**Background**

Some people have a wrist and part of the palm, but no fingers. They need a right hand that grips without batteries or charging. The product is a wrist-driven prosthetic hand with moving fingers and thumb. A specialist maker will build about 150 a year and sell them through prosthetic clinics, which scan, fit and service them. It is a premium product: fit, feel and looks come before price. Wearers want it seen, in gloss black.

**Goals**

- Pinch with 15 N for at most 5.5 N m at the wrist, and with an everyday 5 N for at most 2.5 N m.
- Go from open to fingertips touching within 35° of wrist movement, and reopen unaided.
- Hold round handles from 30 mm up, and carry 1.5 kg.
- Let the clinic set the grip on the wearer's arm with one key, and replace whatever wears with hand tools.
- Let the clinic take up a limb that shrinks, without a new hand.

**Constraints**

- The reference wearer's palm is 56 mm wide and 154 mm round at its widest, and tapers from there. The wrist is 55 mm wide. The forearm is 62 mm wide and 190 mm round where the device ends. Every wearer's palm differs.
- A straight fingertip must bear 30 N backward or sideways, and the thumb 30 N backward.
- Bent back with 5 N m, the wrist must not pass 35°.
- At most 300 mm long in the pinch, and 400 g.
- Daily wear against skin, with sweat and rain.
- The maker is a small prosthetics workshop that works mostly with printed parts. It can pay for simple hand moulds and jigs, but not for production tooling, and one technician builds each hand.

## Design

### What the wrist has to give

The wearer's wrist is the only motor, so I start from its budget: 35° and 5.5 N m. At the fingertip the index needs 15 N. The tip acts about 76 mm from the knuckle and 54 mm from the middle joint, so the joints need 1.14 and 0.81 N m.

The other cases are 30 N on a straight fingertip, and 5 N m against the end of the wrist's backward travel. The middle finger is the longest, 34 + 58 = 92 mm from knuckle to tip, so sideways it puts 30 × 92 = 2.8 N m on its knuckle.

### Five cords over the back of the wrist

Bending the wrist toward the palm draws five 1 mm braided polyethylene cords, anchored on a forearm cuff. In the pinch the index cord passes 15.1 mm from the knuckle and 10.7 mm from the middle joint. That matches the ratio of the two moments, so 76 N in the cord balances both joints.

The index needs about 17 mm of cord from open to pinch. A cord close to the wrist, say 20 mm from its axis, would take 17/20 rad, or 49° of wrist. To stay inside 35° it must lie at least 28 mm out. Torque sets the other limit: at 38 to 42 mm, depending on friction, the pinch would pass 5.5 N m. A bridge on the back of the hand holds the finger cords 33 mm from the axis, and 30° of wrist then draws 17 mm.

The finger cords turn only in ceramic eyelets. The index cord turns 72° between cuff and knuckle, and with friction of 0.15 its 76 N becomes 92 N at the cuff. The thumb needs less travel, so its cord runs in a PTFE tube round the socket and leaves 15.7 mm from the axis, with 70 N. Together: 92 × 0.0331 + 70 × 0.0157 = 4.1 N m. Stretching the return elastics adds about 0.5 N m by estimate. The eyelet in the index's first link turns the cord another 45°. If that friction counts in full, the cuff end needs 103 N, and the whole comes to 5.0 N m.

### No balance bar

A balance bar would share the pull and let the fingers wrap round any shape. But 5.5 N m at 33 mm is 166 N, and a quarter of that is 41 N a finger, or about 7 N at the index tip. That fails the 15 N pinch. So each cord has its own screw, and index and thumb can take nearly the whole effort.

The price is that the grip is set at the fitting. With the fingers in line, the hand pinches and grasps handles from about 50 mm. With the ring and little fingers' cords taken up 14 mm, those two should close past the thumb and hold 25 mm, while index and thumb still pinch.

### A tensioner the clinic can reach

Five aluminium sliders lie in lanes on the back of the cuff, each on an M2.5 screw. They take up 14 mm and let out 4 mm. A 1.5 mm key reaches the screws in a straight line from the elbow end, between rails that hold the rear strap off. Nylon patches on the screws keep the setting while a cord is slack. A sliding lid covers the lanes.

### Fingers that stop at straight

Each digit is a knuckle block, a forked first link and an outer link with a soft tip. The tongues are round about their pins and clear the fork floors by 0.6 mm. Only a raised face, starting 3 mm off the axis, meets the floor when the finger is straight. The thumb's outer joint also stops at 35°, so that it can't fold under the index.

The knuckle pins are 5 mm stainless steel. Sideways, 2.8 N m over a tongue 8.3 mm wide gives 6 × 2760/(5 × 8.3²) = 48 MPa at the edges of the bore, if the pin alone carries it. A 4 mm pin would give 60 MPa. The fork's cheeks stand 0.45 mm off each side of the tongue before paint, and help once they touch. Sintered PA12 has a strength of about 48 MPa, so the pin alone leaves no margin: a wider tongue or closer cheeks must be worked out before release.

The cord is hitched round a 2.5 mm pin in the outer link. A 30 N pinch would put 152 N in it, which is 76 N × 3.5 mm on that pin, about 175 MPa.

A 2 mm polyurethane elastic runs behind both pins. Three knots divide it, so each joint has its own spring.

### A socket apart from the shell

I could shape the palm shell directly on the limb. Then nobody could reach the finger screws inside it, and a changed limb would need a new shell. A separate socket, made from each scan, slides out through the wrist opening and is held by one screw. The drive's force bears on a foam pad in its palm side, and the clinic swaps that for a thicker one when the limb shrinks.

### The wrist hinge and its end

The shell's ears lie outside the cuff's arms and turn on 6 mm stainless sleeves, screwed into steel bushes so that steel clamps steel. Running in bare nylon, a worn ear would cost a whole shell, so each ear has an acetal bush, 8 mm across, that presses out. The bush stands 0.1 mm proud at both ends, to take the side thrust too. Horns on the arms meet the shell at 30° back. The 5 N m is shared by two horns at about 14 mm, so each carries about 180 N. The pivots take as much, and on the 3.8 mm of nylon left to each side of an ear's bush that is 180/(2 × 3.8 × 3) = 8 MPa. Foam covers the arms inside, and the gap between the pads is 55 mm at the wrist axis, so a 56 mm palm squeezes each pad by 0.5 mm on its way in.

### Printed nylon, with metal where it turns

At 150 a year, and with sizes that follow the wearer, injection tools are out. Machined aluminium is too heavy: shell, mound and blocks come to about 144 g in nylon, and would be near 390 g in aluminium. So the rigid body is laser-sintered PA12, with shell walls of about 2.5 mm. Cord ways are open at both ends so that the powder comes out, and bores are reamed. Links are printed on their sides and the cuff frame on its back, so that the layers run along fingers and hinge arms.

Hand and digits are painted gloss black with their bores masked. On both faces of each ear a 12 mm ring round the bore stays bare too, or the paint could stand as high as the bush; the wrist cap hides it. Socket, cuff frame and lid are dyed. The tip covers are silicone, pressed in simple moulds. Wrap, edging, straps and pads are cut from sheet and tape. Hinge pins, wrist bushes and sleeves are turned from stainless 303, and the wrist caps and the ears' bushes from acetal. Screws, inserts, eyelets, cord pins and the PTFE tube are bought.

### Building and servicing it

The technician presses the bushes into the shell's ears, builds each digit aside, plugs the fingers into the shell and screws them from within. Elastics are threaded and knotted, cords hitched on, and the tip covers stretched over the knots. Then come the thumb on its mound, the socket, the cuff and the wrist pivots. The cords are knotted in their sliders, the lid goes on, and the sewn wrap is glued round the frame. Pads and wrap get a thin contact glue that peels off. The eyelets get an epoxy that cures at room temperature: it is soft by about 100 °C, and the nylon melts only near 180 °C, so a soldering iron on the ceramic can free them. For service, a tip cover pulls off to reach the cord's hitch. With cuff and socket off, the finger screws are open.

### Check against the brief

- **Pinch effort:** about 4.6 N m for 15 N and 2 N m for 5 N, elastics included. The 5 N case is inside its limit by calculation; to be tested. The 15 N case isn't shown yet: full friction in the first link's eyelet makes it 5.0 N m, close to 5.5 on a guessed coefficient. That has to be measured, and the bridge moved nearer the axis if it is higher.
- **Wrist movement:** met, 30° to touching. A hard squeeze may straighten the index's middle joint onto its stop and cost about 6° more.
- **Reopening:** by the elastics; to be tested.
- **Handles from 30 mm:** missed with the fingers in line, which need about 50 mm. With ring and little fingers taken up I estimate 25 mm, to be tested. Those two then open only to about 35° at the knuckle. The middle finger can't be taken up, because it would meet the thumb. Taking up the other two at the fitting would use all the take-up of their sliders, so every hand must be built with those two cords knotted 14 mm shorter. The test must also show how thick a handle still goes in. Until then the goal counts as missed: cords knotted 14 mm shorter can be let out only 4 mm, so those two fingers could not be set back in line. Where they stand from open to pinch, and whether they clear palm and middle finger, has to be worked out first. The model doesn't have the shorter cords.
- **1.5 kg:** 15 N, which hangs on the cords as the pinch does, not on the stops; to be tested. There is no lock, so the wearer holds the wrist bent throughout.
- **30 N on fingertips and thumb:** to be tested. The sideways case on the middle knuckle is the tightest, and at 48 MPa its tongue or cheeks must change before the test.
- **Bent back with 5 N m:** the stop is at 30°, within 35°; its strength is to be tested.
- **Length:** met, 270 mm.
- **Mass:** estimated at 295 g, or about 330 g summed piece by piece. Both are under 400 g; to be weighed.
- **Fit and shrinkage:** met for the reference wearer, with a new socket for each scan and a thicker pad later. The socket takes 56 mm, and the cuff 55 mm at the wrist and a forearm 62 mm wide and 190 mm round at its end.
- **Setting:** met, with one 1.5 mm key on the arm.
- **Service:** met by design. Cords, elastics, tip covers and hinge pins come out with hand tools, the thumb's tube comes out with its mound, links and blocks with worn bores are swapped, a bolt and a tube press out the ears' bushes, pads and wrap peel off, and a soldering iron frees the eyelets. The ears' strength round the bushes, the glues' hold in sweat, and that the eyelets let go before the nylon softens are to be tested.
- **Sweat and rain:** stainless steel, anodised aluminium, nylon and silicone; wear to be tested. Stainless 303 pits sooner than 316 in salt, so the turned parts must pass a sweat test or change to 316. Whether foam, neoprene and dye suit the skin is still to be shown.
- **Gloss black:** met on the palm, the thumb's mound and the digits up to their tips. Fingertips, socket brim and cuff are matt; whether they may be is a question for the buyer, still open.
- **Tooling:** met, with hand moulds and reaming jigs only.
- **Price:** not costed.

design.py (build123d, millimetres) builds the pieces and their assembly, and ends with product, the parts list, where each made piece names the folder of its shop programs. Its other words: bodies: what moves as one, the first standing still; joins: how the copies of a body hold; joints: a tree, each at 0 in the pose drawn; flexible: thin and springy; stops: copies that meet at the end of a range; couples: gears, screws, belts and cables; cables: drawn only; order: each copy with the way it comes from, and how far; show: about six seconds of the product at work; stands: false if it is held, hung or bolted down; mounted: what a wall, door or bench holds; carries: the load of its use; yearly: how many are made in a year; spec: the ratings, loads, sizes and flows of such a product; drives: what moves each axis; tools: tool points with their payload. Part 1 of 2:

FILE: design.py
"""Wrist-driven partial-hand prosthesis, right hand, in the pinch.

Bending the wrist draws five cords that are anchored on the cuff; elastics open the digits again.
"""
import functools
import math
from bisect import bisect
from collections import namedtuple
from itertools import accumulate

from build123d import *


# ---- Pose. Hand and cuff have their origin in the middle of the wrist: z along the limb, +x its back, -y the thumb side.
WRIST_HEIGHT = 138
WRIST_BEND = 8
PIVOT_BACK = 4  # the hinge lies so far behind the middle of the forearm
WRIST_UP, WRIST_DOWN = 30, 52  # what the hinge clears; past 30 down the soft edges of wrap and pads would give way
WRIST_STROKE = 30  # from the open hand to the pinch

# ---- Digits. A link has its origin on its first pin: x along it, y along the pin, z out of its back.
# knuckle: the first pin; rise, yaw, fan: how its block stands; bend, curl: both joints from straight; most: their ranges;
# guide: (x, z) of the cord's eyelet in the first link; knot: x of the elastic's middle knot in it
Digit = namedtuple("Digit", "knuckle rise yaw fan length bend curl most guide knot kind")
THUMB_STOP = 35  # the thumb's outer joint shuts against a stop, so that it can't fold under the index
DIGITS = {
    "thumb": Digit((-55.5, -26, 51), 22, 3, 0, 32, 19, THUMB_STOP, (50, THUMB_STOP), (19, -7), 20.5, "thumb"),
    "index": Digit((-11, -28.5, 106), 84, 0, 3, 28, 51, 34, (90, 80), (15, -8.2), 15.5, "finger"),
    "middle": Digit((-11, -9.5, 110), 79, 4, 1, 34, 52, 36, (90, 80), (20, -7.4), 15.5, "finger"),
    "ring": Digit((-12.5, 9.5, 109), 83, 5, -1, 28, 51, 35, (90, 80), (15, -8.2), 15.5, "finger"),
    "little": Digit((-14, 28.5, 106), 84, 5, -3, 25, 51, 34, (90, 80), (13.5, -8.2), 13.5, "little"),
}
FINGERS = ("index", "middle", "ring", "little")
KNUCKLE_BORE, JOINT_BORE = 5, 4
PIN_PLAY, PIN_GRIP = 0.08, 0.06  # in a reamed bore the journal runs free and the knurl is tight
PIN_LENGTH, PIN_HEAD, PIN_END = 14.4, 2.6, 7  # its blind hole ends so far past the middle of the link
PIN_THREAD, PIN_THREAD_CORE, PIN_THREAD_DEPTH, PIN_PILOT_DEPTH = 2, 1.6, 4, 6  # an M2 screw draws the pin out
PIN_TAPER = 0.4
TONGUE_WIDTH, FORK_WIDTH = 8.3, 9.2  # with room for the paint
BALL = 7.3  # how far a first link reaches past each pin
KNUCKLE_R, HEEL_R = 6.3, 5.3  # tongues of the knuckle block and of the outer link
JOINT_GAP = 0.4
# A tongue is round about its pin and clears the floor of its fork; only its stop face, which begins so far off the axis, meets it
TONGUE_GAP, STOP_FOOT, STOP_RAMP = 0.6, 3, 2
KNUCKLE_STOP, HEEL_STOP = KNUCKLE_R + TONGUE_GAP, HEEL_R + TONGUE_GAP  # from each pin to the floor of its fork
HEEL_TOP = 6.1
TOE = 5.5  # how far off the axis the thumb's stop face ends
BELLY = 9.6  # depth allowed for a first link under its far end
KEEL = 3  # and below the middle of its eyelet

# Sculpted bodies are rows: place along the body, from and to across it both ways, fullness (2 an ellipse, 4 nearly square).
# A first link's root, swell, waist and far end: (half width, depth to the palm side, height to the back, fullness).
# The waist's depth follows from the eyelet that it holds.
FINGER_SECTIONS = [(8.4, BALL, BALL, 2.5), (8.2, 8.4, 6.8, 2.4), (7.5, None, 6.1, 2.3), (8.4, 7.8, 7.1, 2.6)]
THUMB_SECTIONS = [(9, BALL, BALL, 2.5), (8.8, 9, 7, 2.4), (8.2, None, 6.2, 2.4), (8.3, 7.6, 6.7, 2.5)]
OUTER_ROWS = {
    "finger": [(2, -7.7, 7.7, -8.4, 6.4, 2.6), (14, -7.7, 7.7, -7, 7.6, 2.5), (26, -7.4, 7.4, -5.9, 7.8, 2.3),
               (38, -7.1, 7.1, -5.8, 6.8, 2.2), (46, -6.6, 6.6, -5.2, 5.3, 2.2), (58, -5.9, 5.9, -4.7, 3.6, 2.3)],
    "little": [(2, -7.4, 7.4, -8.2, 6.3, 2.6), (13, -7.2, 7.2, -7, 7.2, 2.5), (24, -6.8, 6.8, -5.7, 7.3, 2.3),
               (32, -6.5, 6.5, -5.5, 6.5, 2.2), (39, -5.9, 5.9, -5.1, 4.9, 2.1), (51, -5, 5, -4.6, 3, 2.1)],
    "thumb": [(2, -7.8, 7.8, -8.4, 6.4, 2.5), (9, -7.8, 7.8, -8.6, 6.4, 2.4), (17, -7.7, 7.7, -7.5, 7.4, 2.3),
              (26, -7.3, 7.3, -5.8, 8.8, 2.3), (35, -6.9, 6.9, -6.4, 7.3, 2.2), (45.4, -6.2, 6.2, -6, 5.8, 2.2)],
}
TIP_DOME = 7
# The edge of the tip cover runs in an S from the palm side to the back: (x, z).
COVER_EDGE = [(13, -11), (15, -6), (17.5, -2), (24, 0.8), (26.5, 4), (28, 10)]
COVER_WALL, COVER_GRIP = 1.7, 0.2  # the core is so much fuller than the cover's hollow
BEAD_X, BEAD_D = 31.5, 2  # a bead in the cover lies in a groove across the core's back
NAIL_LENGTH, NAIL_WIDTH, NAIL_DEPTH, NAIL_EDGE = 14, 8, 0.4, 0.8  # the nail is sunk in the cover's back, above that height

# Knuckle block, about the knuckle pin.
SEAT, PLINTH_TOP = -16, -8.5
PLINTH_WIDTH, PLINTH_NOSE, PLINTH_BACK = 14, -14.5, 7.5
LUG_FOOT, LUG_BACK = -4, 12
PEG, PEG_LENGTH = 10, 6
PRINT_PLAY = 0.2  # a side, between sintered pieces

# ---- Cords and elastics
CORD_D, CORD_WAY_D = 1, 2.4
ELASTIC_D, CHANNEL_D, GROOVE, KNOT_D = 2, 2.4, 2.6, 6  # an elastic, its round and square ways, and a knot's pocket
# A finger's cord turns only in eyelets. Their seats are reamed to size, which leaves 0.1 a side for the epoxy
EYELET_D, EYELET_LENGTH, EYELET_BORE, EYELET_MOUTH, EYELET_SEAT = 3, 3, 1.5, 2.5, 3.2
NOSE = Pos(-14, 0, -11.4) * Rot(0, 105, 0)  # the eyelet in a knuckle block
# The cord is hitched round a stainless pin across the outer link: (x, z), and its sizes.
# 30 N at the tip is 152 N in the cord: 175 MPa in the pin and 11 MPa on its seats
CORD_PIN_AT, CORD_PIN_D, CORD_PIN_LENGTH = (25.5, -1.2), 2.5, 10
CORD_PIN_SEAT = 2.48  # reamed for a light press; the cover shuts both ends
KNOT_POCKET_LENGTH, KNOT_POCKET_WIDTH, KNOT_POCKET_TOP = 9, 4, 4
CORD_SLOT = [(-HEEL_STOP, -5.6), (CORD_PIN_AT[0] - 3, -0.4), (CORD_PIN_AT[0] - 3, -4), (12, -11), (-HEEL_STOP, -11)]  # (x, z)
KNUCKLE_CAM, HEEL_CAM = (2.8, 0.2, 3.5), (-2.3, 0.2, 3)  # (x, z, radius) of the round in each tongue that the elastic lies on
ELASTIC_Z = 2.4  # at its middle knot the elastic lies so far behind the link's axis
KNUCKLE_MOUTH, HEEL_MOUTH, LUG_MOUTH = 5.9, 5.5, 5.1  # the top of its groove in the two forks' floors and in the lug's face
TIP_KNOT_X, TIP_KNOT_Z = {"finger": 45, "little": 39, "thumb": 37}, 1.2  # its last knot, under the cover
# A finger's elastic begins with a knot under an eye inside the back of the shell: (x, y)
ANCHORS = {"index": (0.3, -24), "middle": (2.5, -14), "ring": (0.5, 13), "little": (-1.5, 27.5)}
ANCHOR_Z, ANCHOR_T, ANCHOR_WIDTH = 58, 3, 5.6

# ---- Palm shell: rows along z of (z, x from, x to, y from, y to, fullness, hollow of the palm).
PALM_ROWS = [(-4, -25, 24, -31, 30.5, 2.1, 0), (6, -27, 23.5, -32.5, 32.5, 2.1, 0), (14, -30.5, 21.5, -34, 36.5, 2.25, 0.2),
             (24, -31.5, 17.5, -35.5, 39, 2.5, 1), (36, -32, 11.5, -37, 41.5, 2.8, 2.5), (50, -31, 6, -38.5, 42, 3, 3.5),
             (66, -30, 3.5, -40, 42, 3.2, 3.5), (78, -29.5, 3.5, -40.5, 41.5, 3.3, 3), (88, -29.3, 3.5, -40.5, 41.5, 3.5, 2.5),
             (93, -28, 3.5, -39.5, 41, 3.6, 2), (97, -21, 3.3, -38.5, 37, 3.2, 2), (100, -12, 3, -36.5, 33, 3, 2),
             (104, -5.5, 2, -29, 24, 2.6, 2), (106, -2.5, 0, -16, 10, 2.4, 1)]
# The wearer's palm in its cotton liner, from the scan: the socket's inside is sintered from these rows anew for each wearer.
# It is widest at the socket's mouth, has no undercut, and passes the wrist pads by pressing each 0.5
LIMB_ROWS = [(-6, -25.2, 17.3, -27.7, 27.7, 2.2, 1.5), (9, -25.1, 14.5, -28, 28, 2.2, 1.5), (16, -24.9, 12.7, -27.7, 27.7, 2.2, 1.3),
             (24, -24.5, 9.6, -27.1, 27.1, 2.2, 1), (36, -23.8, 4.5, -25.8, 25.8, 2.2, 0.5), (43, -23.5, 1.2, -24.9, 24.9, 2.2, 0.3),
             (59, -23, -2.4, -23.6, 23.6, 2.2, 0.2)]
# The socket's bed in the shell; the back and the thumb side are thicker, for the cords
BED_ROWS = [(-6, -26.8, 19.6, -29.5, 29.5, 2.2, 1.5), (9, -26.9, 16.3, -29.8, 29.8, 2.2, 1.5), (16, -27.2, 14.6, -29.5, 29.5, 2.25, 1.3),
            (24, -28, 11.4, -28.9, 28.9, 2.35, 1.2), (36, -28.6, 4.9, -27.7, 27.7, 2.55, 2.2), (43, -28.5, 0.9, -26.8, 26.8, 2.7, 2.8),
            (61, -28, -3.2, -25.6, 25.6, 2.7, 3.2)]
LIMB_DOME, BED_DOME = 12, 13.5
# Beside the socket's bed and beyond it the shell is hollow, up to the fingers' screws
CEILING, ROOM_EDGE = 81, 6
ROOM_ROWS = [(47, -28.5, 4.4, -35.5, 39.2, 2.95, 3.2), (56, -28.1, 2.4, -36.5, 39.5, 3.05, 3.5), (66, -27.6, 1, -37.5, 39.5, 3.2, 3.5),
             (CEILING, -27, 1, -38, 39, 3.3, 3)]
SIDE_ROOM_ROWS = [(17, -18, 7, 12, 33.5, 2.1), (25, -22, 6, 12, 36, 2.2), (36, -25, 3, 12, 38.3, 2.3), (49, -25, 1, 12, 38.6, 2.3)]
RIM_Z = 8.5  # the shell's edge at the wrist
BRIDGE_ROWS = [(-8, 29.3, 36.7, -11, 11, 4), (2, 23.5, 32.8, -12, 12, 3.2), (10, 15, 28, -16, 16, 2.6),
               (20, 5, 22.5, -22, 22, 2.3), (32, 1, 16.3, -23, 23, 2.1), (44, -1, 9, -20, 20, 2.1)]
BRIDGE_X, BRIDGE_Z, BRIDGE_PITCH = 33, -6, 4.3  # its eyelets
EAR_ROWS = [(-1, -7.3, 7.3, 27, 38.8, 3), (8, -7.6, 6.8, 27, 38.8, 3), (21, -8, 4, 27, 37.4, 2.5)]
# The palm is a slightly raised panel: (y, z, radius) of its outline, its height, and the x that it reaches round to.
PANEL_OUTLINE, PANEL_RISE, PANEL_BACK = [(-36, 60, 4), (1, 60, 6), (8, 24, 4), (38, 24, 4), (38, 86, 4), (-36, 86, 4)], 0.7, -15
DRAIN_AT, DRAIN_D = (-9, 11), 2  # (x, z) of the small hole beside the thumb-side ear
DECK, DECK_WIDTH = -13.5, 20.5  # the recess that each finger root sits in: its floor, from the knuckle pin

# Thumb mound, about the thumb's knuckle pin.
MOUND_ROWS = [(-53, -18.5, 24.5, -17.5, 19.5, 2.2), (-28, -18, 27, -15, 22.5, 2.2), (-3, -16.5, 25, -10.5, 22.5, 2.2)]
MOUND_CUP = 10  # radius of the hollow that the thumb's root turns in
WEB_AT, WEB_WAY = (-27.5, -28, 52.5), (13, -9.5, -11.5)  # a ridge along the mound's upper rim covers the thumb's cord
WEB_ROWS = [(-2, -4, 4, -4.5, 4.5, 2), (9, -4.5, 4.5, -5, 5, 2), (22, -3.5, 3.5, -4, 4, 2)]
POST_OUTLINE = [(-29, 24, 3), (-4, 24, 6), (-4, 45, 3), (-13, 45, 3), (-13, 35.8, 2), (-29, 35.8, 3)]  # (y, z, radius) of its seat
POST_TOP, POST_ROOT = -37, -20
WELL_NOTCH_WIDTH, WELL_NOTCH_START = 6, 2  # so far behind its seat, the well of the thumb's screw opens into the post's pocket
MOUND_SCREWS = [(-22, 32), (-8, 41)]  # (y, z); 30 N on the thumb's tip pulls the upper one with 140 N
# The thumb's cord goes through the mound and round the socket in a PTFE tube, whose flared end the knuckle block holds down
LINER_PATH = [(-35.8, -26.4, 53.9), (-29, -30, 47.5), (-18.5, -34, 39), (-4, -33, 30), (9, -25.7, 19.5), (15.2, -20.3, 8)]
LINER_D, LINER_BORE, LINER_FLARE, LINER_PLAY = 2, 1.2, 0.9, 0.3
CLEAN_OUTS, CLEAN_OUT_D = (0.42, 0.6, 0.78), 2  # along it, holes let the powder out of its tunnel

# ---- Socket. Its rolled brim shows below the shell on the palm side.
SOCKET_MOUTH, SOCKET_LEAN = 9.5, 11  # its edge at the back; it goes in at so many degrees to z
BRIM_ROWS = [(-2, -25.8, 24, -31.6, 31.6, 2.1), (3, -26.9, 24, -32.2, 32.2, 2.1), (RIM_Z - JOINT_GAP, -27.4, 23.5, -32.6, 32.8, 2.1)]
BRIM_EDGE, BRIM_END, MOUTH_FLARE = 2, -11.5, 0.8
# A hollow stem vents the socket's end, and is screwed to the shell's ceiling
STEM_AT, STEM_D, STEM_FOOT = (-14, 0), 10.5, 54
# The drive's force bears on a foam pad in the socket's palm side; a thicker one takes up a limb that has shrunk
PALM_PAD_AT = Pos(-23.6, 0, 35) * Rot(0, 93, 0)
PALM_PAD_LENGTH, PALM_PAD_WIDTH, PALM_PAD_CORNER, PALM_PAD_SUNK = 24, 28, 7, 1.5

# ---- Wrist pivots, as distances from the middle along y
ARM_INSIDE, ARM_FACE, ARM_R = 29.3, 33.7, 8
EAR_INSIDE, EAR_FACE, EAR_R = 34.1, 37.1, 7.8
# A horn on each arm meets the end of a slot under the ear, and stops the hand WRIST_UP degrees up; socket and pad lie between it and the skin.
# Its face from root to reach, its inner side, and the degrees from the hand's z to the slot's end; 5 N m is 175 N and 14 MPa on each face
HORN_ROOT, HORN_R, HORN_INSIDE, HORN_STOP = 11, 17, 30.2, 30
STOP_ROWS = [(9, -4, 9.5, 27, 33.9, 4), (15.5, -4, 9.3, 27, 33.9, 4), (28, -4, 4, 27, 33, 2.5)]  # the ear's heel, which carries that end
PIVOT_D, PILOT_DEPTH, SLEEVE_BORE = 6, 1.5, 3.2
# The ear's bush: its light press leaves the journal at least half its play, and it stands proud at both ends to take the side thrust
EAR_BORE, EAR_BUSH_D, EAR_BUSH_PROUD = 8, 8.04, 0.1
BUSH_SEAT, BUSH_LENGTH, FLANGE_D, FLANGE = 9, 4.5, 10.5, 0.8
JOURNAL, HEAD_D, HEAD_T = 5.2, 11, 2.2
WRIST_SCREW_HEAD, WRIST_SCREW_SUNK = 6.72, 0.2  # ISO 10642 M3
HEAD_SINK_D = WRIST_SCREW_HEAD + 2 * WRIST_SCREW_SUNK
SLEEVE_FOOT = ARM_INSIDE + BUSH_LENGTH - PILOT_DEPTH
SLEEVE_LENGTH = JOURNAL + HEAD_T
CAP_D, CAP_HEIGHT, CAP_BORE, CAP_DEPTH, CAP_EDGE = 16, 3, 10.91, 2, 0.8
LEAD_IN = 0.3

# ---- Screws and heat-set inserts
INSERT_LENGTH, MOUND_INSERT_LENGTH = 4, 5.7
M3, M3_CORE, M3_CLEAR, M3_WELL = 3, 2.5, 3.4, 7.5
COLLAR_D, COLLAR_T = 6.9, 0.7  # of an ISO 7380-2 M3 head
SCREW_BOSS_D = 10
M25, M25_CORE, M25_CLEAR, M25_WELL = 2.5, 2.05, 2.9, 4.9
WRIST_SCREW_LENGTH, BLOCK_SCREW_LENGTH, MOUND_SCREW_LENGTH, TENSION_SCREW_LENGTH = 10, 8, 12, 25
SOCKET_SCREW_Z = CEILING + INSERT_LENGTH - BLOCK_SCREW_LENGTH
BLOCK_SCREW_X = SEAT - PEG_LENGTH + INSERT_LENGTH - BLOCK_SCREW_LENGTH
MOUND_SCREW_X = POST_TOP + MOUND_INSERT_LENGTH - MOUND_SCREW_LENGTH

# ---- Cuff. Each layer is two half rounds that part toward the elbow, with a flat between them on the palm side and on the back.
# It takes a wrist 55 wide, and a forearm 62 wide and 190 round at the frame's end.
CUFF_FLAT, CUFF_TAPER = 12, 1.2  # the flat at the wrist; degrees a side
PAD_R, PAD_T, FRAME_T, WRAP_T, EDGING_T, STRAP_T = 22.5, 2, 3, 1.5, 1, 1  # pad and frame
FRAME_R = PAD_R + PAD_T
WRAP_R = FRAME_R + FRAME_T
EDGING_R = WRAP_R + WRAP_T
STRAP_R = EDGING_R + EDGING_T
FRAME_TOP, FRAME_END, FRAME_FRONT = -38, -118, -6  # on the hinge's stop, the shell's bridge stays 13 short of the frame's top
ARM_FRONT, ARM_BACK, ARM_ROOT, ARM_T = -3.5, 17.5, -42, 4
# The gap between the arms is cut square to the wall, and sweeps into their roots: (degrees to each side of the back, z, radius)
ARM_GAP_SIDE = [(48, 0, 0), (44, FRAME_TOP, 18)]
WRIST_PAD_R = WRAP_R - ARM_T - PAD_T
WINDOWS, WINDOW_LENGTH, WINDOW_WIDTH = [(9, -63), (9, -95)], 20, 14  # (x, z)
# Outlines of the soft layers: (degrees round from the palm side by way of the thumb side, z, corner radius).
WRAP_TOP, WRAP_END, WRAP_BACK_END, EDGING_WIDTH = -4, -139.5, -132, 15
GAP_FROM, GAP_TO = 145, 215  # the wrap is open over the tensioner
NEAR_EDGE = [(GAP_FROM, -8, 3), (100, -8, 0), (90, WRAP_TOP, 0), (42, WRAP_TOP, 30), (-13, -32, 4), (-14.5, -72, 3), (25, -96, 12), (43, WRAP_END, 30),
             (108, WRAP_END, 20), (GAP_FROM, WRAP_BACK_END, 0)]
FAR_EDGE = [(GAP_TO, WRAP_BACK_END, 0), (262, WRAP_END, 16), (292, -102, 8), (375, -102, 4), (372, -33, 3), (315, -29, 14), (270, -11, 12), (GAP_TO, -11, 3)]
# The edging stops at each side of the back, which leaves the key a straight way to the tensioner's screws
NEAR_EDGING = [*NEAR_EDGE, (GAP_FROM, WRAP_END + EDGING_WIDTH, 0), (72, WRAP_END + EDGING_WIDTH, 8), (51, -68, 40), (34, -22, 9), (GAP_FROM, -21, 0)]
FAR_EDGING = [*FAR_EDGE, (GAP_TO, -24, 0), (264, -24, 6), (306, -42, 12), (340, -44, 3), (340, -88, 3), (280, -88, 12),
              (250, WRAP_END + EDGING_WIDTH, 16), (GAP_TO, WRAP_END + EDGING_WIDTH, 0)]
EAR_NOTCH = 9
PAD_LAP = 2  # the pads stand so far past the frame's edges
PAD_TONGUE = -17  # the cuff's pad runs on to here, between the skin and the shell's bridge
PAD_EDGE = [(70, ARM_ROOT - 1.5, 3), (70, FRAME_END - PAD_LAP, 16), (180, FRAME_END - PAD_LAP, 0), (290, FRAME_END - PAD_LAP, 16), (290, ARM_ROOT - 1.5, 3),
            (214, ARM_ROOT - 1.5, 1), (212, PAD_TONGUE, 8), (148, PAD_TONGUE, 8), (146, ARM_ROOT - 1.5, 1)]
WRIST_PAD_AT, WRIST_PAD_SIDE = 107, [(30, 6, 8), (37, ARM_ROOT - 0.5, 3)]  # its middle, and (degrees to each side, z, radius)
STRAP_WIDTH, STRAP_TOPS = 30, (-32.5, -73.5)
TAB_SEWN, STRAP_SEWN = 28, 38  # degrees round: where the loop tab and the hook strap begin
TAB_END, STRAP_END = 228, 322  # and end: they lap 50 mm on the far side

# Tensioner: five lanes in a ridge on the back of the frame
TRACK_FLOOR, TRACK_SIDE, TRACK_CORNER, TRACK_END = 27.8, 12, 4, -103
LANE_PITCH, SLIDER, SLIDER_LENGTH, SLIDER_NUT = 5.8, 4.5, 28, 4
TAKE_UP, LET_OUT = 14, 4  # a slider's travel from its setting as drawn
POCKET_LENGTH, POCKET_WIDTH, POCKET_DEPTH, EYE_D, EYE_MOUTH = 22, 2.8, 3.7, 1.3, 2.3
NOSE_WALL, THRUST_WALL, HEAD_ROOM, TAIL_WALL = 4, 3, 1.8, 7
LANE_LENGTH = TAKE_UP + SLIDER_LENGTH + LET_OUT
LANE_X = TRACK_FLOOR + PRINT_PLAY + SLIDER / 2
LANES = {name: (k - 2) * LANE_PITCH for k, name in enumerate(DIGITS)}
BRIDGE_Y = LANE_PITCH / 2  # the shell's bridge lies over the four fingers' lanes
LANE_TOP = FRAME_TOP - NOSE_WALL
THRUST_Z = LANE_TOP - LANE_LENGTH - THRUST_WALL
SLIDER_Z = THRUST_Z + THRUST_WALL + TAKE_UP
LID_T, LID_WIDTH, LID_UNDERCUT = 1.5, 29, 0.9
LID_X, LID_END = LANE_X + SLIDER / 2 + PRINT_PLAY, THRUST_Z - HEAD_ROOM - TAIL_WALL
TRACK_TOP = LID_X + LID_T
CATCH_WIDTH, CATCH_LENGTH, CATCH_BARB, CATCH_RAMP, CATCH_SLIT, CATCH_Z = 8, 16, 0.6, 2.5, 1, LID_END + 2
FAR = 200  # past everything

# ---- Places
HAND = Pos(0, 0, WRIST_HEIGHT)
CUFF = HAND * Rot(0, WRIST_BEND, 0) * Pos(-PIVOT_BACK, 0, 0)
HALF = Pos(0, CUFF_FLAT / 2, 0) * Rot(CUFF_TAPER, 0, 0)  # in the cuff, on the axis of its far half round
SIDES = [Pos(PIVOT_BACK, 0, 0) * Rot(turn, 0, 0) for turn in (90, -90)]  # in the cuff, z outward along the wrist axis: thumb side, far side
ON_BASE = (Align.CENTER, Align.CENTER, Align.MIN)
AGAINST_X = Rot(0, -90, 0)


def block_at(name):
    """A digit's knuckle block in the hand; the thumb's is turned over, to close against the fingers."""
    d = DIGITS[name]
    return Pos(d.knuckle) * Rot(d.fan, 0, 0) * Rot(0, 0, 180 + d.yaw) * Rot(0, -d.rise, 0) * Rot(180 * (name == "thumb"), 0, 0)


def first_at(name):
    return block_at(name) * Rot(0, DIGITS[name].bend, 0)


def outer_at(name):
    return first_at(name) * Pos(DIGITS[name].length, 0, 0) * Rot(0, DIGITS[name].curl, 0)


def point(place, x=0.0, y=0.0, z=0.0):
    return (place * Pos(x, y, z)).position


def way(place, x=0.0, y=0.0, z=0.0):
    return point(place, x, y, z) - point(place)


def pin_side(name):
    """The side of a link, along its y, that its pins go in from: away from the thumb side of the hand."""
    return 1 if name == "thumb" else -1


def from_side(name, x, z=0.0):
    """A place in a link's middle plane, with its z toward the side that its pins go in from."""
    return Pos(x, 0, z) * Rot(-90 * pin_side(name), 0, 0)


def pin_at(name, x):
    return first_at(name) * from_side(name, x) * Pos(0, 0, -PIN_END)


def cord_pin_at(name):
    return outer_at(name) * from_side(name, *CORD_PIN_AT) * Pos(0, 0, -CORD_PIN_LENGTH / 2)


def cam_top(cam):
    return cam[1] + cam[2]


def elastic_tail(name):
    """In the hand: where a finger's elastic leaves its block's peg, and its anchor."""
    return point(block_at(name), SEAT - PEG_LENGTH, 0, cam_top(KNUCKLE_CAM) + GROOVE / 2), Vector(*ANCHORS[name], ANCHOR_Z)


def guide_at(name):
    """A cord's eyelet in its first link."""
    return Pos(mid(DIGITS[name].guide)) * Rot(0, 90, 0)


def bridge_at(name):
    """A finger cord's eyelet in the shell's bridge."""
    return Pos(BRIDGE_X, BRIDGE_Y + (FINGERS.index(name) - 1.5) * BRIDGE_PITCH, BRIDGE_Z)


def lane_at(name):
    """A cord's eyelet in the cuff."""
    return Pos(LANE_X, LANES[name], FRAME_TOP - EYELET_LENGTH / 2)


# ---- Sculpted bodies
UPRIGHT = Plane((0, 0, 0), x_dir=(0, 0, 1), z_dir=(0, 1, 0))  # rows along z


def section(x, y0, y1, z0, z1, n, hollow):
    """A rounded outline across x, in two halves."""
    halves = []
    for side in (1, -1):
        fine = []
        for k in range(201):
            c, s = math.cos(k * math.pi / 200), math.sin(k * math.pi / 200) * (0 < k < 200)
            u, v = side * math.copysign(abs(c) ** (2 / n), c), side * s ** (2 / n)
            fine.append(Vector(x, (y0 + y1 + (y1 - y0) * u) / 2 + hollow * (1 - v * v), (z0 + z1 + (z1 - z0) * v) / 2))
        run = [0, *accumulate((b - a).length for a, b in zip(fine, fine[1:]))]
        spots = [(bisect(run, s := run[-1] * k / 14) - 1, s) for k in range(1, 14)]
        points = [fine[0], *(fine[i] + (fine[i + 1] - fine[i]) * ((s - run[i]) / (run[i + 1] - run[i])) for i, s in spots), fine[-1]]
        ends = [Vector(0, 0, out * side * run[-1] / 14) for out in (1, -1)]
        halves.append(Edge.make_spline(points, ends, parameters=list(range(15)), scale=False))
    return Wire(halves)


def closing(row, depth, flat):
    """Rows that close an end over depth: a dome, or a flat with an edge of that radius."""
    x, y0, y1, z0, z1, n, hollow = row
    out = []
    for f in (0.1, 0.2, 0.3, 0.4, 0.5, 0.6, 0.7, 0.8, 0.87, 0.93, 0.97):
        dy, dz = [(1 - f) * (abs(depth) if flat else half) for half in ((y1 - y0) / 2, (z1 - z0) / 2)]
        out.append((x + depth * (1 - math.sqrt(1 - f * f)), y0 + dy, y1 - dy, z0 + dz, z1 - dz, n, hollow * (1 if flat else f)))
    return out


def even(rows, fair, count=30):
    """Rows at even steps, on curves that pass through the given ones without overshooting; fair: passes of smoothing."""
    steps = [math.hypot(b[0] - a[0], max(abs(v - u) for u, v in zip(a[1:5], b[1:5]))) for a, b in zip(rows, rows[1:])]
    rates = [[(v - u) / h for u, v in zip(a, b)] for a, b, h in zip(rows, rows[1:], steps)]
    slopes = [rates[0], *([2 * p * q / (p + q) if p * q > 0 else 0 for p, q in zip(a, b)] for a, b in zip(rates, rates[1:])), rates[-1]]
    out = []
    for i in range(count):
        s, k = i * sum(steps) / (count - 1), 0
        while k < len(steps) - 1 and s > steps[k]:
            s, k = s - steps[k], k + 1
        t, h = s / steps[k], steps[k]
        out.append([(1 + 2 * t) * (1 - t) ** 2 * a + t * (1 - t) ** 2 * h * p + t * t * (3 - 2 * t) * b + t * t * (t - 1) * h * q
                    for a, b, p, q in zip(rows[k], rows[k + 1], slopes[k], slopes[k + 1])])
    for _ in range(fair):
        out[1:-1] = [[(a + 2 * b + c) / 4 for a, b, c in zip(*three)] for three in zip(out, out[1:], out[2:])]
    return out


def body(rows, start=0.0, end=0.0, wall=0.0, flat=False, fair=0, at=Plane.XY):
    """A smooth solid through the rows. start, end: depth of the domes that close it. wall: the solid that lies so far inside it."""
    rows = [(*r, 0)[:7] for r in rows]
    near = [(rows[max(k - 1, 0)], rows[min(k + 1, len(rows) - 1)]) for k in range(len(rows))]
    rows = [(r[0], *(r[i] + wall * math.hypot(1, (b[i] - a[i]) / (b[0] - a[0])) * (1 if i % 2 else -1) for i in range(1, 5)), *r[5:])
            for r, (a, b) in zip(rows, near)]
    if start:
        rows = closing((rows[0][0] + wall, *rows[0][1:]), start - wall, flat) + rows[1:]
    if end:
        rows = rows[:-1] + closing((rows[-1][0] - wall, *rows[-1][1:]), wall - end, flat)[::-1]
    return Solid.make_loft([at * section(*r) for r in even(rows, fair)])


def rod(a, b, d, past=0.0):
    """A round bar from a to b, and so far past both."""
    a, b = Vector(a), Vector(b)
    return Solid.make_cylinder(d / 2, (b - a).length + 2 * past, Plane(a - (b - a).normalized() * past, z_dir=b - a))


def rounded_polygon(corners):
    """A face through (x, y, corner radius)."""
    with BuildSketch(mode=Mode.PRIVATE) as outline:
        with BuildLine():
            Polyline([c[:2] for c in corners], close=True)
        make_face()
        for x, y, radius in corners:
            if radius:
                fillet(outline.vertices().sort_by_distance((x, y, 0))[0], radius)
    return outline.face()


def mid(xz):
    """A point of a link's middle plane."""
    return xz[0], 0, xz[1]


def eyelet_seat(toward, past):
    """The bore that an eyelet is glued into, with a lead-in, and open so far toward that end of its axis."""
    end, bore = toward * EYELET_LENGTH / 2, EYELET_SEAT / 2
    with BuildPart() as seat:
        with BuildSketch(Plane.XZ):
            Polygon((0, -end), (bore, -end), (bore, end - toward * LEAD_IN), (bore + LEAD_IN, end + toward * PRINT_PLAY),
                    (bore + LEAD_IN, end + toward * past), (0, end + toward * past), align=None)
        revolve()
    return seat.part


def middle_slot(outline, width):
    """An outline in a link's middle plane, so wide."""
    return Solid.extrude(Plane.XZ.offset(width / 2) * outline, (0, width, 0))


# ---- Palm
def palm_skin(wall=0.0):
    return body(PALM_ROWS, wall=wall, fair=2, at=UPRIGHT)


def cord_way(name):
    """A finger's cord runs dead straight from its block to the bridge: a short bore at each end, and an open groove behind the socket."""
    start, end = point(block_at(name) * NOSE), point(bridge_at(name))
    ends = [start + (end - start) * ((start.Z - z) / (start.Z - end.Z)) for z in (SOCKET_MOUTH + 3, ANCHOR_Z - 3)]
    with BuildPart() as room:
        add(rod(start, end, CORD_WAY_D))
        with BuildSketch(Plane(ends[0], Vector(0, 1, 0).cross(start - end), start - end)):
            SlotCenterPoint((-3, 0), (0, 0), CORD_WAY_D + PRINT_PLAY)
        extrude(amount=(ends[1] - ends[0]).length)
    return room.part


@functools.cache
def liner_line():
    return Edge.make_spline([Vector(at) for at in LINER_PATH])


def along_liner(d, past=0.0, count=30):
    """A round bar along the thumb's liner, flared at its upper end, and so far past both ends."""
    line, across, rings = liner_line(), Vector(0, 1, 0), []
    spots = [(line @ (k / count), line % (k / count), d + LINER_FLARE * (k == 0)) for k in range(count + 1)]
    if past:
        spots = [(line @ 0 - line % 0 * past, line % 0, d + 1.5 * LINER_FLARE), *spots, (line @ 1 + line % 1 * past, line % 1, d)]
    for at, along, size in spots:
        across = (across - along * across.dot(along)).normalized()
        rings.append(Wire.make_circle(size / 2, Plane(at, across, along)))
    return Solid.make_loft(rings)


def liner_tunnel():
    return along_liner(LINER_D + LINER_PLAY, past=2.5)


def plinth_outline(play=0.0):
    """A knuckle block's foot, as (y, z): round toward the palm."""
    half, nose, back = PLINTH_WIDTH / 2 + play, PLINTH_NOSE - play, PLINTH_BACK + play
    return rounded_polygon([(-half, nose, half - 1), (half, nose, half - 1), (half, back, 3 + play), (-half, back, 3 + play)])


@functools.cache
def block_socket():
    """What a knuckle block needs under its seat: the peg's pocket, the elastic's groove behind it, the screw's hole and its well."""
    with BuildPart() as room:
        with BuildSketch(Plane.YZ.offset(SEAT + 1)):
            RectangleRounded(PEG + 2 * PRINT_PLAY, PEG + 2 * PRINT_PLAY, 2)
            with Locations((0, cam_top(KNUCKLE_CAM) + GROOVE / 2)):
                Rectangle(GROOVE + 2 * PRINT_PLAY, GROOVE + 2 * PRINT_PLAY)
        extrude(amount=-(1 + PEG_LENGTH))
        add(rod((SEAT, 0, 0), (BLOCK_SCREW_X, 0, 0), M3_CLEAR))
        add(rod((BLOCK_SCREW_X, 0, 0), (BLOCK_SCREW_X - 65, 0, 0), M3_WELL))
    return room.part


def block_seat():
    """The pocket that a knuckle block's plinth lies in, and the notch for its lug."""
    with BuildPart() as seat:
        extrude(Plane.YZ.offset(SEAT) * plinth_outline(PRINT_PLAY), -SEAT, dir=(1, 0, 0))
        with Locations((LUG_FOOT - JOINT_GAP, 0, 0)):
            Box(20, FORK_WIDTH, 20, align=(Align.MIN, Align.CENTER, Align.MIN))
        add(block_socket())
    return seat.part


def finger_recess(name):
    """The recess at the top of the shell that a finger's root sits in: open toward the palm, and at the sides of the hand."""
    left, right = -DECK_WIDTH / 2 - 10 * (name == "little"), DECK_WIDTH / 2 + 10 * (name == "index")
    with BuildPart() as recess:
        with Locations((DECK, left, PLINTH_BACK + 1)):
            Box(30, right - left, 40, align=(Align.MIN, Align.MIN, Align.MAX))
        fillet(recess.faces().sort_by(Axis.X)[0].edges(), 2.5)
    return recess.part


def palm_panel():
    with BuildPart() as panel:
        extrude(Plane.YZ.offset(PANEL_BACK) * rounded_polygon(PANEL_OUTLINE), 30, dir=(-1, 0, 0))
        add(palm_skin(-PANEL_RISE), mode=Mode.INTERSECT)
    return panel.part


def anchor_eyes():
    """Four eyes stand on the inside of the shell's back."""
    with BuildPart() as eyes:
        with BuildSketch(Plane.XY.offset(ANCHOR_Z)):
            for x, y in ANCHORS.values():
                SlotCenterPoint((x + ANCHOR_WIDTH, y), (x, y), ANCHOR_WIDTH)
        extrude(amount=ANCHOR_T)
        add(body(ROOM_ROWS, wall=-1, at=UPRIGHT), mode=Mode.INTERSECT)
    return eyes.part


def horn_gusset(play=0.0):
    """With the horn's face along y: the corners of the gusset that ties it over the top of the boss."""
    return [Vector(0, reach).rotate(Axis.Z, turn) for reach, turn in ((HORN_ROOT + 3 * play, 0), (HORN_ROOT + play, 60), (ARM_R - 0.1 + play, 105))]


def horn_slot():
    """The room that an arm's horn and its gusset swing in; its end is the stop."""
    plane = Plane(Rot(0, HORN_STOP, 0) * Plane.XZ.offset(-EAR_INSIDE).location)
    with BuildPart() as slot:
        with BuildSketch(plane):
            Circle(HORN_R + 3)
            Rectangle(FAR, FAR, align=(Align.MIN, Align.CENTER), mode=Mode.INTERSECT)
        extrude(amount=EAR_INSIDE - HORN_INSIDE + JOINT_GAP)
        with BuildSketch(plane):
            Polygon((0, 0), *horn_gusset(0.5), align=None)
        extrude(amount=2 * ARM_T)
    return slot.part


def make_palm_shell():
    """The hollow hand, with the wrist ears, the seats of the digits and a way for each cord."""
    with BuildPart() as shell:
        add(palm_skin())
        split(bisect_by=Plane.XY.offset(RIM_Z))
        add(palm_panel())
        # The bridge holds the finger cords off the wrist axis.
        add(Pos(0, BRIDGE_Y, 0) * body(BRIDGE_ROWS, start=2.5, flat=True, at=UPRIGHT))
        ear, slot = wrist_ear(), horn_slot()
        add([ear, ear.mirror(Plane.XZ)])
        add([slot, slot.mirror(Plane.XZ)], mode=Mode.SUBTRACT)
        add(mound_post())
        add(socket_bed(), mode=Mode.SUBTRACT)
        add(body(ROOM_ROWS, end=ROOM_EDGE, flat=True, at=UPRIGHT), mode=Mode.SUBTRACT)
        add(body(SIDE_ROOM_ROWS, at=UPRIGHT), mode=Mode.SUBTRACT)
        add(anchor_eyes())
        for name in FINGERS:
            add(block_at(name) * rod((BLOCK_SCREW_X, 0, 0), (SEAT - PEG_LENGTH - 1, 0, 0), SCREW_BOSS_D))
            add(block_at(name) * finger_recess(name), mode=Mode.SUBTRACT)
            add(block_at(name) * block_seat(), mode=Mode.SUBTRACT)
            add(cord_way(name), mode=Mode.SUBTRACT)
            add(bridge_at(name) * eyelet_seat(-1, past=1), mode=Mode.SUBTRACT)
            add(rod(*elastic_tail(name), GROOVE, past=1), mode=Mode.SUBTRACT)
        add(rod((*STEM_AT, CEILING - 1), (*STEM_AT, CEILING), STEM_D + 2 * PRINT_PLAY), mode=Mode.SUBTRACT)
        add(rod((*STEM_AT, CEILING - 1), (*STEM_AT, CEILING + INSERT_LENGTH + 1.5), M3 + 1), mode=Mode.SUBTRACT)
        add(rod((DRAIN_AT[0], 0, DRAIN_AT[1]), (DRAIN_AT[0], -FAR, DRAIN_AT[1]), DRAIN_D), mode=Mode.SUBTRACT)
        add(liner_tunnel(), mode=Mode.SUBTRACT)
        for at in (liner_line() @ share for share in CLEAN_OUTS):
            add(rod(at, (-5, -12, at.Z), CLEAN_OUT_D), mode=Mode.SUBTRACT)
    return shell.part


def wrist_ear():
    with BuildPart() as ear:
        add(body(EAR_ROWS, end=7, at=UPRIGHT))
        add(rod((0, EAR_INSIDE - 1, 0), (0, EAR_FACE + 1, 0), 2 * EAR_R))
        add(body(STOP_ROWS, end=2, at=UPRIGHT))
        # Room for the cuff's arm inside, and for the cap outside.
        add(rod((0, 0, 0), (0, EAR_INSIDE, 0), 2 * HORN_ROOT + 1), mode=Mode.SUBTRACT)
        with Locations((0, HORN_INSIDE, RIM_Z + 1)):
            Box(FAR, FAR, FAR, align=(Align.CENTER, Align.MAX, Align.MAX), mode=Mode.SUBTRACT)
        add(rod((0, EAR_FACE, 0), (0, FAR, 0), CAP_D + 2 * JOINT_GAP), mode=Mode.SUBTRACT)
        add(rod((0, 0, 0), (0, FAR, 0), EAR_BORE), mode=Mode.SUBTRACT)
    return ear.part


def post_outline(play=0.0):
    outline = rounded_polygon(POST_OUTLINE)
    return Plane.YZ.offset(POST_TOP) * (Face(outline.outer_wire().offset_2d(play)) if play else outline)


def mound_post():
    """The flat seat and pilot of the thumb's mound."""
    with BuildPart() as post:
        extrude(post_outline(), POST_ROOT - POST_TOP, dir=(1, 0, 0))
        chamfer(post.faces().sort_by(Axis.X)[0].edges(), 0.6)
        for at in MOUND_SCREWS:
            add(rod((POST_TOP, *at), (POST_TOP + MOUND_INSERT_LENGTH + 1.5, *at), M25 + 1), mode=Mode.SUBTRACT)
    return post.part


def make_thumb_mound():
    """The ball of the thumb, hollowed to lie on the shell."""
    place = block_at("thumb")
    with BuildPart() as mound:
        add(body(MOUND_ROWS, start=16, end=17, fair=2, at=Plane(place)))
        add(body(WEB_ROWS, start=5, end=7, at=Plane(WEB_AT, WEB_WAY, Vector(WEB_WAY).cross(Vector(1, 1, 0)))))
        add(palm_skin(-0.3), mode=Mode.SUBTRACT)
        # Seat of the thumb's knuckle block, and room for its lug and for the first link.
        add(place * block_seat(), mode=Mode.SUBTRACT)
        with Locations(place):
            Sphere(MOUND_CUP, mode=Mode.SUBTRACT)
        # The thumb's elastic begins with a knot under the block's plinth.
        add(place * rod((SEAT - PEG_LENGTH + 0.5, 0, PLINTH_BACK - 0.5), (0, 0, PLINTH_BACK - 0.5), KNOT_D), mode=Mode.SUBTRACT)
        add(liner_tunnel(), mode=Mode.SUBTRACT)
        # Pocket for the shell's post, and the two screws that draw the mound onto it.
        extrude(post_outline(PRINT_PLAY), 20, dir=(1, 0, 0), mode=Mode.SUBTRACT)
        for at in MOUND_SCREWS:
            add(rod((POST_TOP, *at), (MOUND_SCREW_X, *at), M25_CLEAR), mode=Mode.SUBTRACT)
            add(rod((MOUND_SCREW_X, *at), (-FAR, *at), M25_WELL), mode=Mode.SUBTRACT)
        with Locations(place * Pos(BLOCK_SCREW_X - WELL_NOTCH_START, 0, 0)):
            Box(10, WELL_NOTCH_WIDTH, M3_WELL, align=(Align.MAX, Align.CENTER, Align.MIN), mode=Mode.SUBTRACT)
    return mound.part


@functools.cache
def limb_model():
    """The form of the wearer's palm."""
    return body(LIMB_ROWS, end=LIMB_DOME, at=UPRIGHT)


def socket_bed(play=0.0):
    return body(BED_ROWS, end=BED_DOME, wall=play, at=UPRIGHT)


def mouth_flare(z):
    """The lead-in of an edge of the socket at that height."""
    rings = []
    for height, outside in ((z - 0.5, 1.2 * MOUTH_FLARE), (z + 4, -0.6 * MOUTH_FLARE)):
        a, b = LIMB_ROWS[bisect(LIMB_ROWS, (height,)) - 1:][:2]
        row = [u + (v - u) * (height - a[0]) / (b[0] - a[0]) + outside * out for u, v, out in zip(a, b, (0, -1, 1, -1, 1, 0, 0))]
        rings.append(UPRIGHT * section(*row))
    return Solid.make_loft(rings)


def palm_pad_outline(play=0.0):
    with BuildSketch(mode=Mode.PRIVATE) as outline:
        RectangleRounded(PALM_PAD_LENGTH + 2 * play, PALM_PAD_WIDTH + 2 * play, PALM_PAD_CORNER + play)
    return outline.face()


def make_socket():
    """A cup on the wearer's own form, which slides into the shell's bed. Only its brim shows."""
    with BuildPart() as cavity:
        add(limb_model())
        split(bisect_by=Plane(PALM_PAD_AT).offset(PALM_PAD_SUNK))
        add(PALM_PAD_AT * Solid.extrude(palm_pad_outline(PRINT_PLAY), (0, 0, PAD_T)))
    with BuildPart() as socket:
        add(socket_bed(PRINT_PLAY))
        add(body(BRIM_ROWS, start=BRIM_EDGE, end=BRIM_EDGE / 2, flat=True, at=UPRIGHT))
        # The edge rises at the sides and the back, clear of the hinge.
        low = BRIM_ROWS[0][0] + 0.3
        with BuildSketch(Plane.XZ):
            add(rounded_polygon([(-32, low, 0), (BRIM_END, low, 3), (BRIM_END + 2, SOCKET_MOUTH, 2.5), (30, SOCKET_MOUTH, 0), (30, -9, 0), (-32, -9, 0)]))
        extrude(amount=FAR, both=True, mode=Mode.SUBTRACT)
        add(rod((*STEM_AT, STEM_FOOT), (*STEM_AT, CEILING), STEM_D))
        add(cavity.part, mode=Mode.SUBTRACT)
        add(mouth_flare(low), mode=Mode.SUBTRACT)
        add(mouth_flare(SOCKET_MOUTH).split(Plane.YZ.offset(BRIM_END + 3)), mode=Mode.SUBTRACT)
        add(rod((*STEM_AT, STEM_FOOT), (*STEM_AT, SOCKET_SCREW_Z), M3_WELL), mode=Mode.SUBTRACT)
        add(rod((*STEM_AT, STEM_FOOT), (*STEM_AT, FAR), M3_CLEAR), mode=Mode.SUBTRACT)
        add(rod((*STEM_AT, SOCKET_SCREW_Z - STEM_D), (FAR, STEM_AT[1], SOCKET_SCREW_Z - STEM_D), M3_CLEAR), mode=Mode.SUBTRACT)
    return socket.part


def make_palm_pad():
    with BuildPart() as pad:
        extrude(palm_pad_outline(), PAD_T)
    return pad.part


# ---- Digits
def elastic_groove(cam, start, roof):
    """The groove that runs from x = start over a tongue's cam, under a roof of (x, z) corners. The elastic's lever grows with the cord's as the joint bends."""
    x, z, radius = cam
    side, foot = math.copysign(1, x), -BALL - 1
    # The floor leaves the cam on a tangent to a point below the pin.
    slant = math.atan2(abs(x), z - foot) + math.asin(radius / math.hypot(x, z - foot))
    corner = side * (cam_top(cam) - foot) * math.tan(slant)
    end = side * (BALL + 5)
    return middle_slot(rounded_polygon([(start, cam_top(cam), 0), (corner, cam_top(cam), radius), (0, foot, 0), (end, foot, 0), (end, roof[0][1], 0),
                                        *((*at, 0) for at in roof), (start, roof[-1][1], 0)]), GROOVE)


def make_knuckle_block():
    """The root of a digit; its peg is drawn into shell or mound by a screw from within."""
    with BuildPart() as block:
        # Plinth, sloping to a nose that the cord passes through.
        extrude(Plane.YZ.offset(SEAT) * plinth_outline(), -SEAT, dir=(1, 0, 0))
        with BuildSketch(Plane.XZ):
            add(rounded_polygon([(SEAT, -17, 0), (PLINTH_TOP, -8, 9), (PLINTH_TOP, 20, 0), (SEAT, 20, 0)]))
        extrude(amount=FAR, both=True, mode=Mode.INTERSECT)
        fillet([e for e in block.edges() if e.bounding_box().min.X > SEAT + 1 and e.bounding_box().size.Y < PLINTH_WIDTH - 3], 1.2)
        # Tongue, with the lug that stops the finger at straight.
        add(knuckle_tongue())
        with BuildSketch(Plane.YZ.offset(SEAT)):
            RectangleRounded(PEG, PEG, 2)
        extrude(amount=-PEG_LENGTH)
        chamfer(block.faces().sort_by(Axis.X)[0].edges(), 0.6)
        add(rod((SEAT - PEG_LENGTH, 0, 0), (SEAT - 0.5, 0, 0), M3 + 1), mode=Mode.SUBTRACT)
        add(rod((0, -FAR, 0), (0, FAR, 0), KNUCKLE_BORE), mode=Mode.SUBTRACT)
        # The eyelet goes into the nose from the seat.
        add(NOSE * eyelet_seat(-1, past=2), mode=Mode.SUBTRACT)
        add(NOSE * rod((0, 0, 0), (0, 0, 6), EYELET_MOUTH), mode=Mode.SUBTRACT)
        # The elastic comes up the back of the peg, and passes under the lug.
        roof = [(KNUCKLE_STOP, LUG_MOUTH), (KNUCKLE_CAM[0] + 1, cam_top(KNUCKLE_CAM) + GROOVE)]
        add(elastic_groove(KNUCKLE_CAM, SEAT - PEG_LENGTH - 1, roof), mode=Mode.SUBTRACT)
    return block.part

def knuckle_tongue():
    with BuildPart() as tongue:
        with BuildSketch(Plane.XZ):
            add(rounded_polygon([(PLINTH_TOP - 2, -KNUCKLE_R, 0), (KNUCKLE_R, -KNUCKLE_R, KNUCKLE_R), (KNUCKLE_R, STOP_FOOT - STOP_RAMP, 0),
                                 (KNUCKLE_STOP, STOP_FOOT, 0), (KNUCKLE_STOP, LUG_BACK, 5.5),
                                 (LUG_FOOT, LUG_BACK, 3), (LUG_FOOT, PLINTH_BACK - 0.2, 1), (PLINTH_TOP - 2, PLINTH_BACK - 0.2, 0)]))
        extrude(amount=TONGUE_WIDTH / 2, both=True)
        fillet([e for e in tongue.edges().filter_by(Plane.XZ) if e.center().X > PLINTH_TOP - 1.9], 0.4)
    return tongue.part


def first_link(name):
    """A first link: a fork at each end, the cord under its belly, the elastic along its back."""
    length, (guide_x, guide_z), knot = DIGITS[name].length, DIGITS[name].guide, DIGITS[name].knot
    sections = zip((-BALL, 0.45 * guide_x, guide_x, length + BALL), THUMB_SECTIONS if name == "thumb" else FINGER_SECTIONS)
    rows = [(x, -half, half, -depth if depth else guide_z - KEEL, height, n) for x, (half, depth, height, n) in sections]
    with BuildPart() as link:
        add(body(rows, start=BALL - 0.8, end=BALL - 0.5))
        with Locations((KNUCKLE_STOP - FAR / 2, 0, 0), (length - HEEL_STOP + FAR / 2, 0, 0)):
            Box(FAR, FORK_WIDTH, FAR, mode=Mode.SUBTRACT)
        for x, bore in ((0, KNUCKLE_BORE), (length, JOINT_BORE)):
            add(from_side(name, x) * rod((0, 0, -PIN_END), (0, 0, FAR), bore), mode=Mode.SUBTRACT)
        # The elastic's middle knot lies in a pocket from the pins' side; its way rises from there to each fork.
        add(from_side(name, knot, ELASTIC_Z - 0.8) * rod((0, 0, -KNOT_D / 2), (0, 0, FAR), KNOT_D), mode=Mode.SUBTRACT)
        floor, roof, far = ELASTIC_Z - GROOVE / 2, ELASTIC_Z + GROOVE / 2, length - HEEL_STOP
        add(middle_slot(rounded_polygon([(KNUCKLE_STOP, ELASTIC_Z, 0), (knot - KNOT_D / 2, floor, 0), (knot + KNOT_D / 2, floor, 0), (far, ELASTIC_Z - 0.5, 0),
                                         (far, HEEL_MOUTH, 0), (knot + KNOT_D / 2, roof, 0), (knot - KNOT_D / 2, roof, 0), (KNUCKLE_STOP, KNUCKLE_MOUTH, 0)]),
                        GROOVE), mode=Mode.SUBTRACT)
        # The cord lifts out of an open groove on each side of its eyelet; the narrower one is the eyelet's shoulder.
        add(guide_at(name) * eyelet_seat(1, past=1), mode=Mode.SUBTRACT)
        for toward, width in ((-1, CORD_WAY_D), (1, EYELET_SEAT + 2 * JOINT_GAP)):
            with BuildSketch(Plane.YZ.offset(guide_x + toward * EYELET_LENGTH / 2)):
                SlotCenterPoint((0, guide_z - BELLY), (0, guide_z), width)
            extrude(amount=length, dir=(toward, 0, 0), mode=Mode.SUBTRACT)
    return link.part


def make_first_link():
    return first_link("index")


def make_middle_first_link():
    return first_link("middle")


def make_little_first_link():
    return first_link("little")


def make_thumb_first_link():
    return first_link("thumb")


@functools.cache
def outer_skin(kind, wall=0.0):
    return body(OUTER_ROWS[kind], end=TIP_DOME, wall=wall)


@functools.cache
def cover_zone():
    """All that lies beyond the cover's edge."""
    with BuildPart() as zone:
        with BuildSketch(Plane.XZ):
            with BuildLine():
                Spline(COVER_EDGE)
                Polyline(COVER_EDGE[-1], (COVER_EDGE[-1][0], 40), (FAR, 40), (FAR, -40), (COVER_EDGE[0][0], -40), COVER_EDGE[0])
            make_face()
        extrude(amount=40, both=True)
    return zone.part


@functools.cache
def tip_core(kind, grip=0.0):
    """The core that a cover is stretched over, with the groove for its bead."""
    with BuildPart() as core:
        add(outer_skin(kind, COVER_WALL - grip))
        back = outer_skin(kind, COVER_WALL).find_intersection_points(Axis((BEAD_X, 0, FAR), (0, 0, -1)))[0][0].Z
        add(rod((BEAD_X, -FAR, back + 0.2), (BEAD_X, FAR, back + 0.2), BEAD_D), mode=Mode.SUBTRACT)
    return core.part


def cord_slot():
    """The cord swings out of the outer link's palm side as the joint bends."""
    return middle_slot(rounded_polygon([(*at, 0) for at in CORD_SLOT]), CORD_WAY_D)


def outer_tongue(kind):
    heel = [(-HEEL_R, STOP_FOOT - STOP_RAMP, 0), (-HEEL_R, -HEEL_R, HEEL_R)]
    if kind == "thumb":
        # A second flat meets the floor of the fork when the joint is shut.
        crown = Vector(-HEEL_R, 0).rotate(Axis.Z, THUMB_STOP / 2)
        foot, toe = (Vector(-HEEL_STOP, -off).rotate(Axis.Z, THUMB_STOP) for off in (STOP_FOOT, TOE))
        heel = [(crown.X, crown.Y, HEEL_R), (foot.X, foot.Y, 0), (toe.X, toe.Y, 0.5)]
    with BuildPart() as tongue:
        with BuildSketch(Plane.XZ):
            add(rounded_polygon([(-HEEL_STOP, STOP_FOOT, 0), *heel, (BELLY + 2, -HEEL_R, 0), (BELLY + 2, HEEL_TOP - 0.6, 0),
                                 (-HEEL_STOP, HEEL_TOP, 0.5)]))
        extrude(amount=TONGUE_WIDTH / 2, both=True)
        chamfer(tongue.edges().filter_by(Plane.XZ), LEAD_IN)
    return tongue.part


def knot_pocket():
    """Under the cover: the cord is tied round the pin that spans it."""
    with BuildPart() as pocket:
        with BuildSketch(Plane.XY.offset(KNOT_POCKET_TOP)):
            with Locations((CORD_PIN_AT[0] - 1, 0)):
                SlotOverall(KNOT_POCKET_LENGTH, KNOT_POCKET_WIDTH)
        extrude(amount=-20)
    return pocket.part


def outer_link(kind):
    """An outer link: its glossy root, and the core that carries the tip cover."""
    root = BALL + 0.6
    with BuildPart() as link:
        add(outer_skin(kind))
        add(cover_zone(), mode=Mode.SUBTRACT)
        add(tip_core(kind, COVER_GRIP).split(Plane.YZ.offset(root)))
        # The root is hollowed round the first link's end, and cut back for its belly.
        with BuildSketch(Plane.XZ):
            Circle(root)
            Polygon((0, -15), (BELLY - 2, -15), (BELLY + 0.2, -3), (root - 0.5, 2), (4.5, 5), (4.5, 15), (0, 15), align=None)
        extrude(amount=FAR, both=True, mode=Mode.SUBTRACT)
        # Tongue, with the heel that stops the joint at straight.
        add(outer_tongue(kind))
        add(rod((0, -FAR, 0), (0, FAR, 0), JOINT_BORE), mode=Mode.SUBTRACT)
        add(knot_pocket(), mode=Mode.SUBTRACT)
        add(cord_slot(), mode=Mode.SUBTRACT)
        add(from_side(kind, *CORD_PIN_AT) * rod((0, 0, -FAR), (0, 0, FAR), CORD_PIN_SEAT), mode=Mode.SUBTRACT)
        # The elastic lies in an open groove on the tongue, and runs through the core to a knot under the nail.
        add(elastic_groove(HEEL_CAM, HEEL_STOP, [(0, BELLY)]), mode=Mode.SUBTRACT)
        knot = TIP_KNOT_X[kind]
        add(rod((0, 0, cam_top(HEEL_CAM) + GROOVE / 2), (knot, 0, TIP_KNOT_Z), CHANNEL_D), mode=Mode.SUBTRACT)
        add(rod((knot, 0, TIP_KNOT_Z - KNOT_D / 2 + 0.5), (knot, 0, FAR), KNOT_D), mode=Mode.SUBTRACT)
    return link.part


def make_finger_outer_link():
    return outer_link("finger")


def make_little_outer_link():
    return outer_link("little")


def make_thumb_outer_link():
    return outer_link("thumb")


@functools.cache
def nailed_skin(kind):
    """An outer link's skin with the nail sunk in it."""
    with BuildPart() as nail:
        with BuildSketch(Plane.XY.offset(NAIL_EDGE)):
            with Locations((OUTER_ROWS[kind][-1][0], 0)):
                RectangleRounded(2 * NAIL_LENGTH, NAIL_WIDTH, 3)
        extrude(amount=10)
        add(outer_skin(kind, NAIL_DEPTH), mode=Mode.SUBTRACT)
    return outer_skin(kind) - nail.part


def tip_cover(kind):
    with BuildPart() as cover:
        add(nailed_skin(kind))
        add(cover_zone(), mode=Mode.INTERSECT)
        add(tip_core(kind), mode=Mode.SUBTRACT)
        add(cord_slot(), mode=Mode.SUBTRACT)
    return cover.part


def make_finger_tip_cover():
    return tip_cover("finger")


def make_little_tip_cover():
    return tip_cover("little")


def make_thumb_tip_cover():
    return tip_cover("thumb")


def pin(bore):
    """The knurled head bites into one cheek of a fork; the journal carries the tongue and rests in the other cheek"""
    neck, journal, head = PIN_LENGTH - PIN_HEAD, (bore - PIN_PLAY) / 2, (bore + PIN_GRIP) / 2
    with BuildPart() as part:
        with BuildSketch(Plane.XZ):
            Polygon((0, 0), (journal - LEAD_IN, 0), (journal, PIN_TAPER), (journal, neck - PIN_TAPER), (head, neck),
                    (head, PIN_LENGTH), (0, PIN_LENGTH), align=None)
        revolve()
        with Locations((0, 0, PIN_LENGTH)):
            Hole(PIN_THREAD / 2, PIN_THREAD_DEPTH)
            Hole(PIN_THREAD_CORE / 2, PIN_PILOT_DEPTH)
    return part.part


def make_knuckle_pin():
    return pin(KNUCKLE_BORE)


def make_joint_pin():
    return pin(JOINT_BORE)


# ---- Cuff. A flat pattern has its origin on the middle of the back, at the wrist: x toward the far side, y along the limb.
def on_flat(side, round_by, z):
    """Where a point lies in the flat that is so far round from the back's flat, on the far side (1) or the thumb side (-1)."""
    at = point(HALF, 0, round_by, z)
    return side * at.Y, at.Z


def unrolled(angle, z, radius):
    return on_flat(1 if angle > 180 else -1, radius * math.radians(abs(angle - 180)), z)


def on_cuff(x, y, radius, out):
    """Where a point of a flat pattern lies once it is rolled at that radius, and so far outside it."""
    _, round_by, z = point(HALF.inverse(), 0, abs(x), y)
    angle = min(max(round_by / radius, 0), math.pi)
    at = point(HALF, (radius + out) * math.cos(angle), (radius + out) * math.sin(angle) + (round_by - angle * radius) * math.cos(angle), z)
    return Vector(at.X, at.Y * math.copysign(1, x), at.Z)


def far_half(outline, top, length):
    """An outline drawn along the far half round, as far as the cuff's middle plane."""
    return (HALF * Solid.extrude(Pos(0, 0, top) * outline, (0, 0, -length))).split(Plane.ZX)


def tapered(outline, top, end):
    """Both halves of it, cut square between two heights."""
    with BuildPart() as both:
        add(far_half(outline, 30, FAR))
        mirror(about=Plane.XZ)
        with Locations((0, 0, end)):
            Box(FAR, FAR, top - end, align=ON_BASE, mode=Mode.INTERSECT)
    return both.part


def sleeve_of(inside, thickness, end=-160):
    with BuildSketch(mode=Mode.PRIVATE) as outline:
        SlotCenterPoint((0, -20), (0, 0), 2 * (inside + thickness))
        SlotCenterPoint((0, -20), (0, 0), 2 * inside, mode=Mode.SUBTRACT)
    return tapered(outline.face(), 20, end)
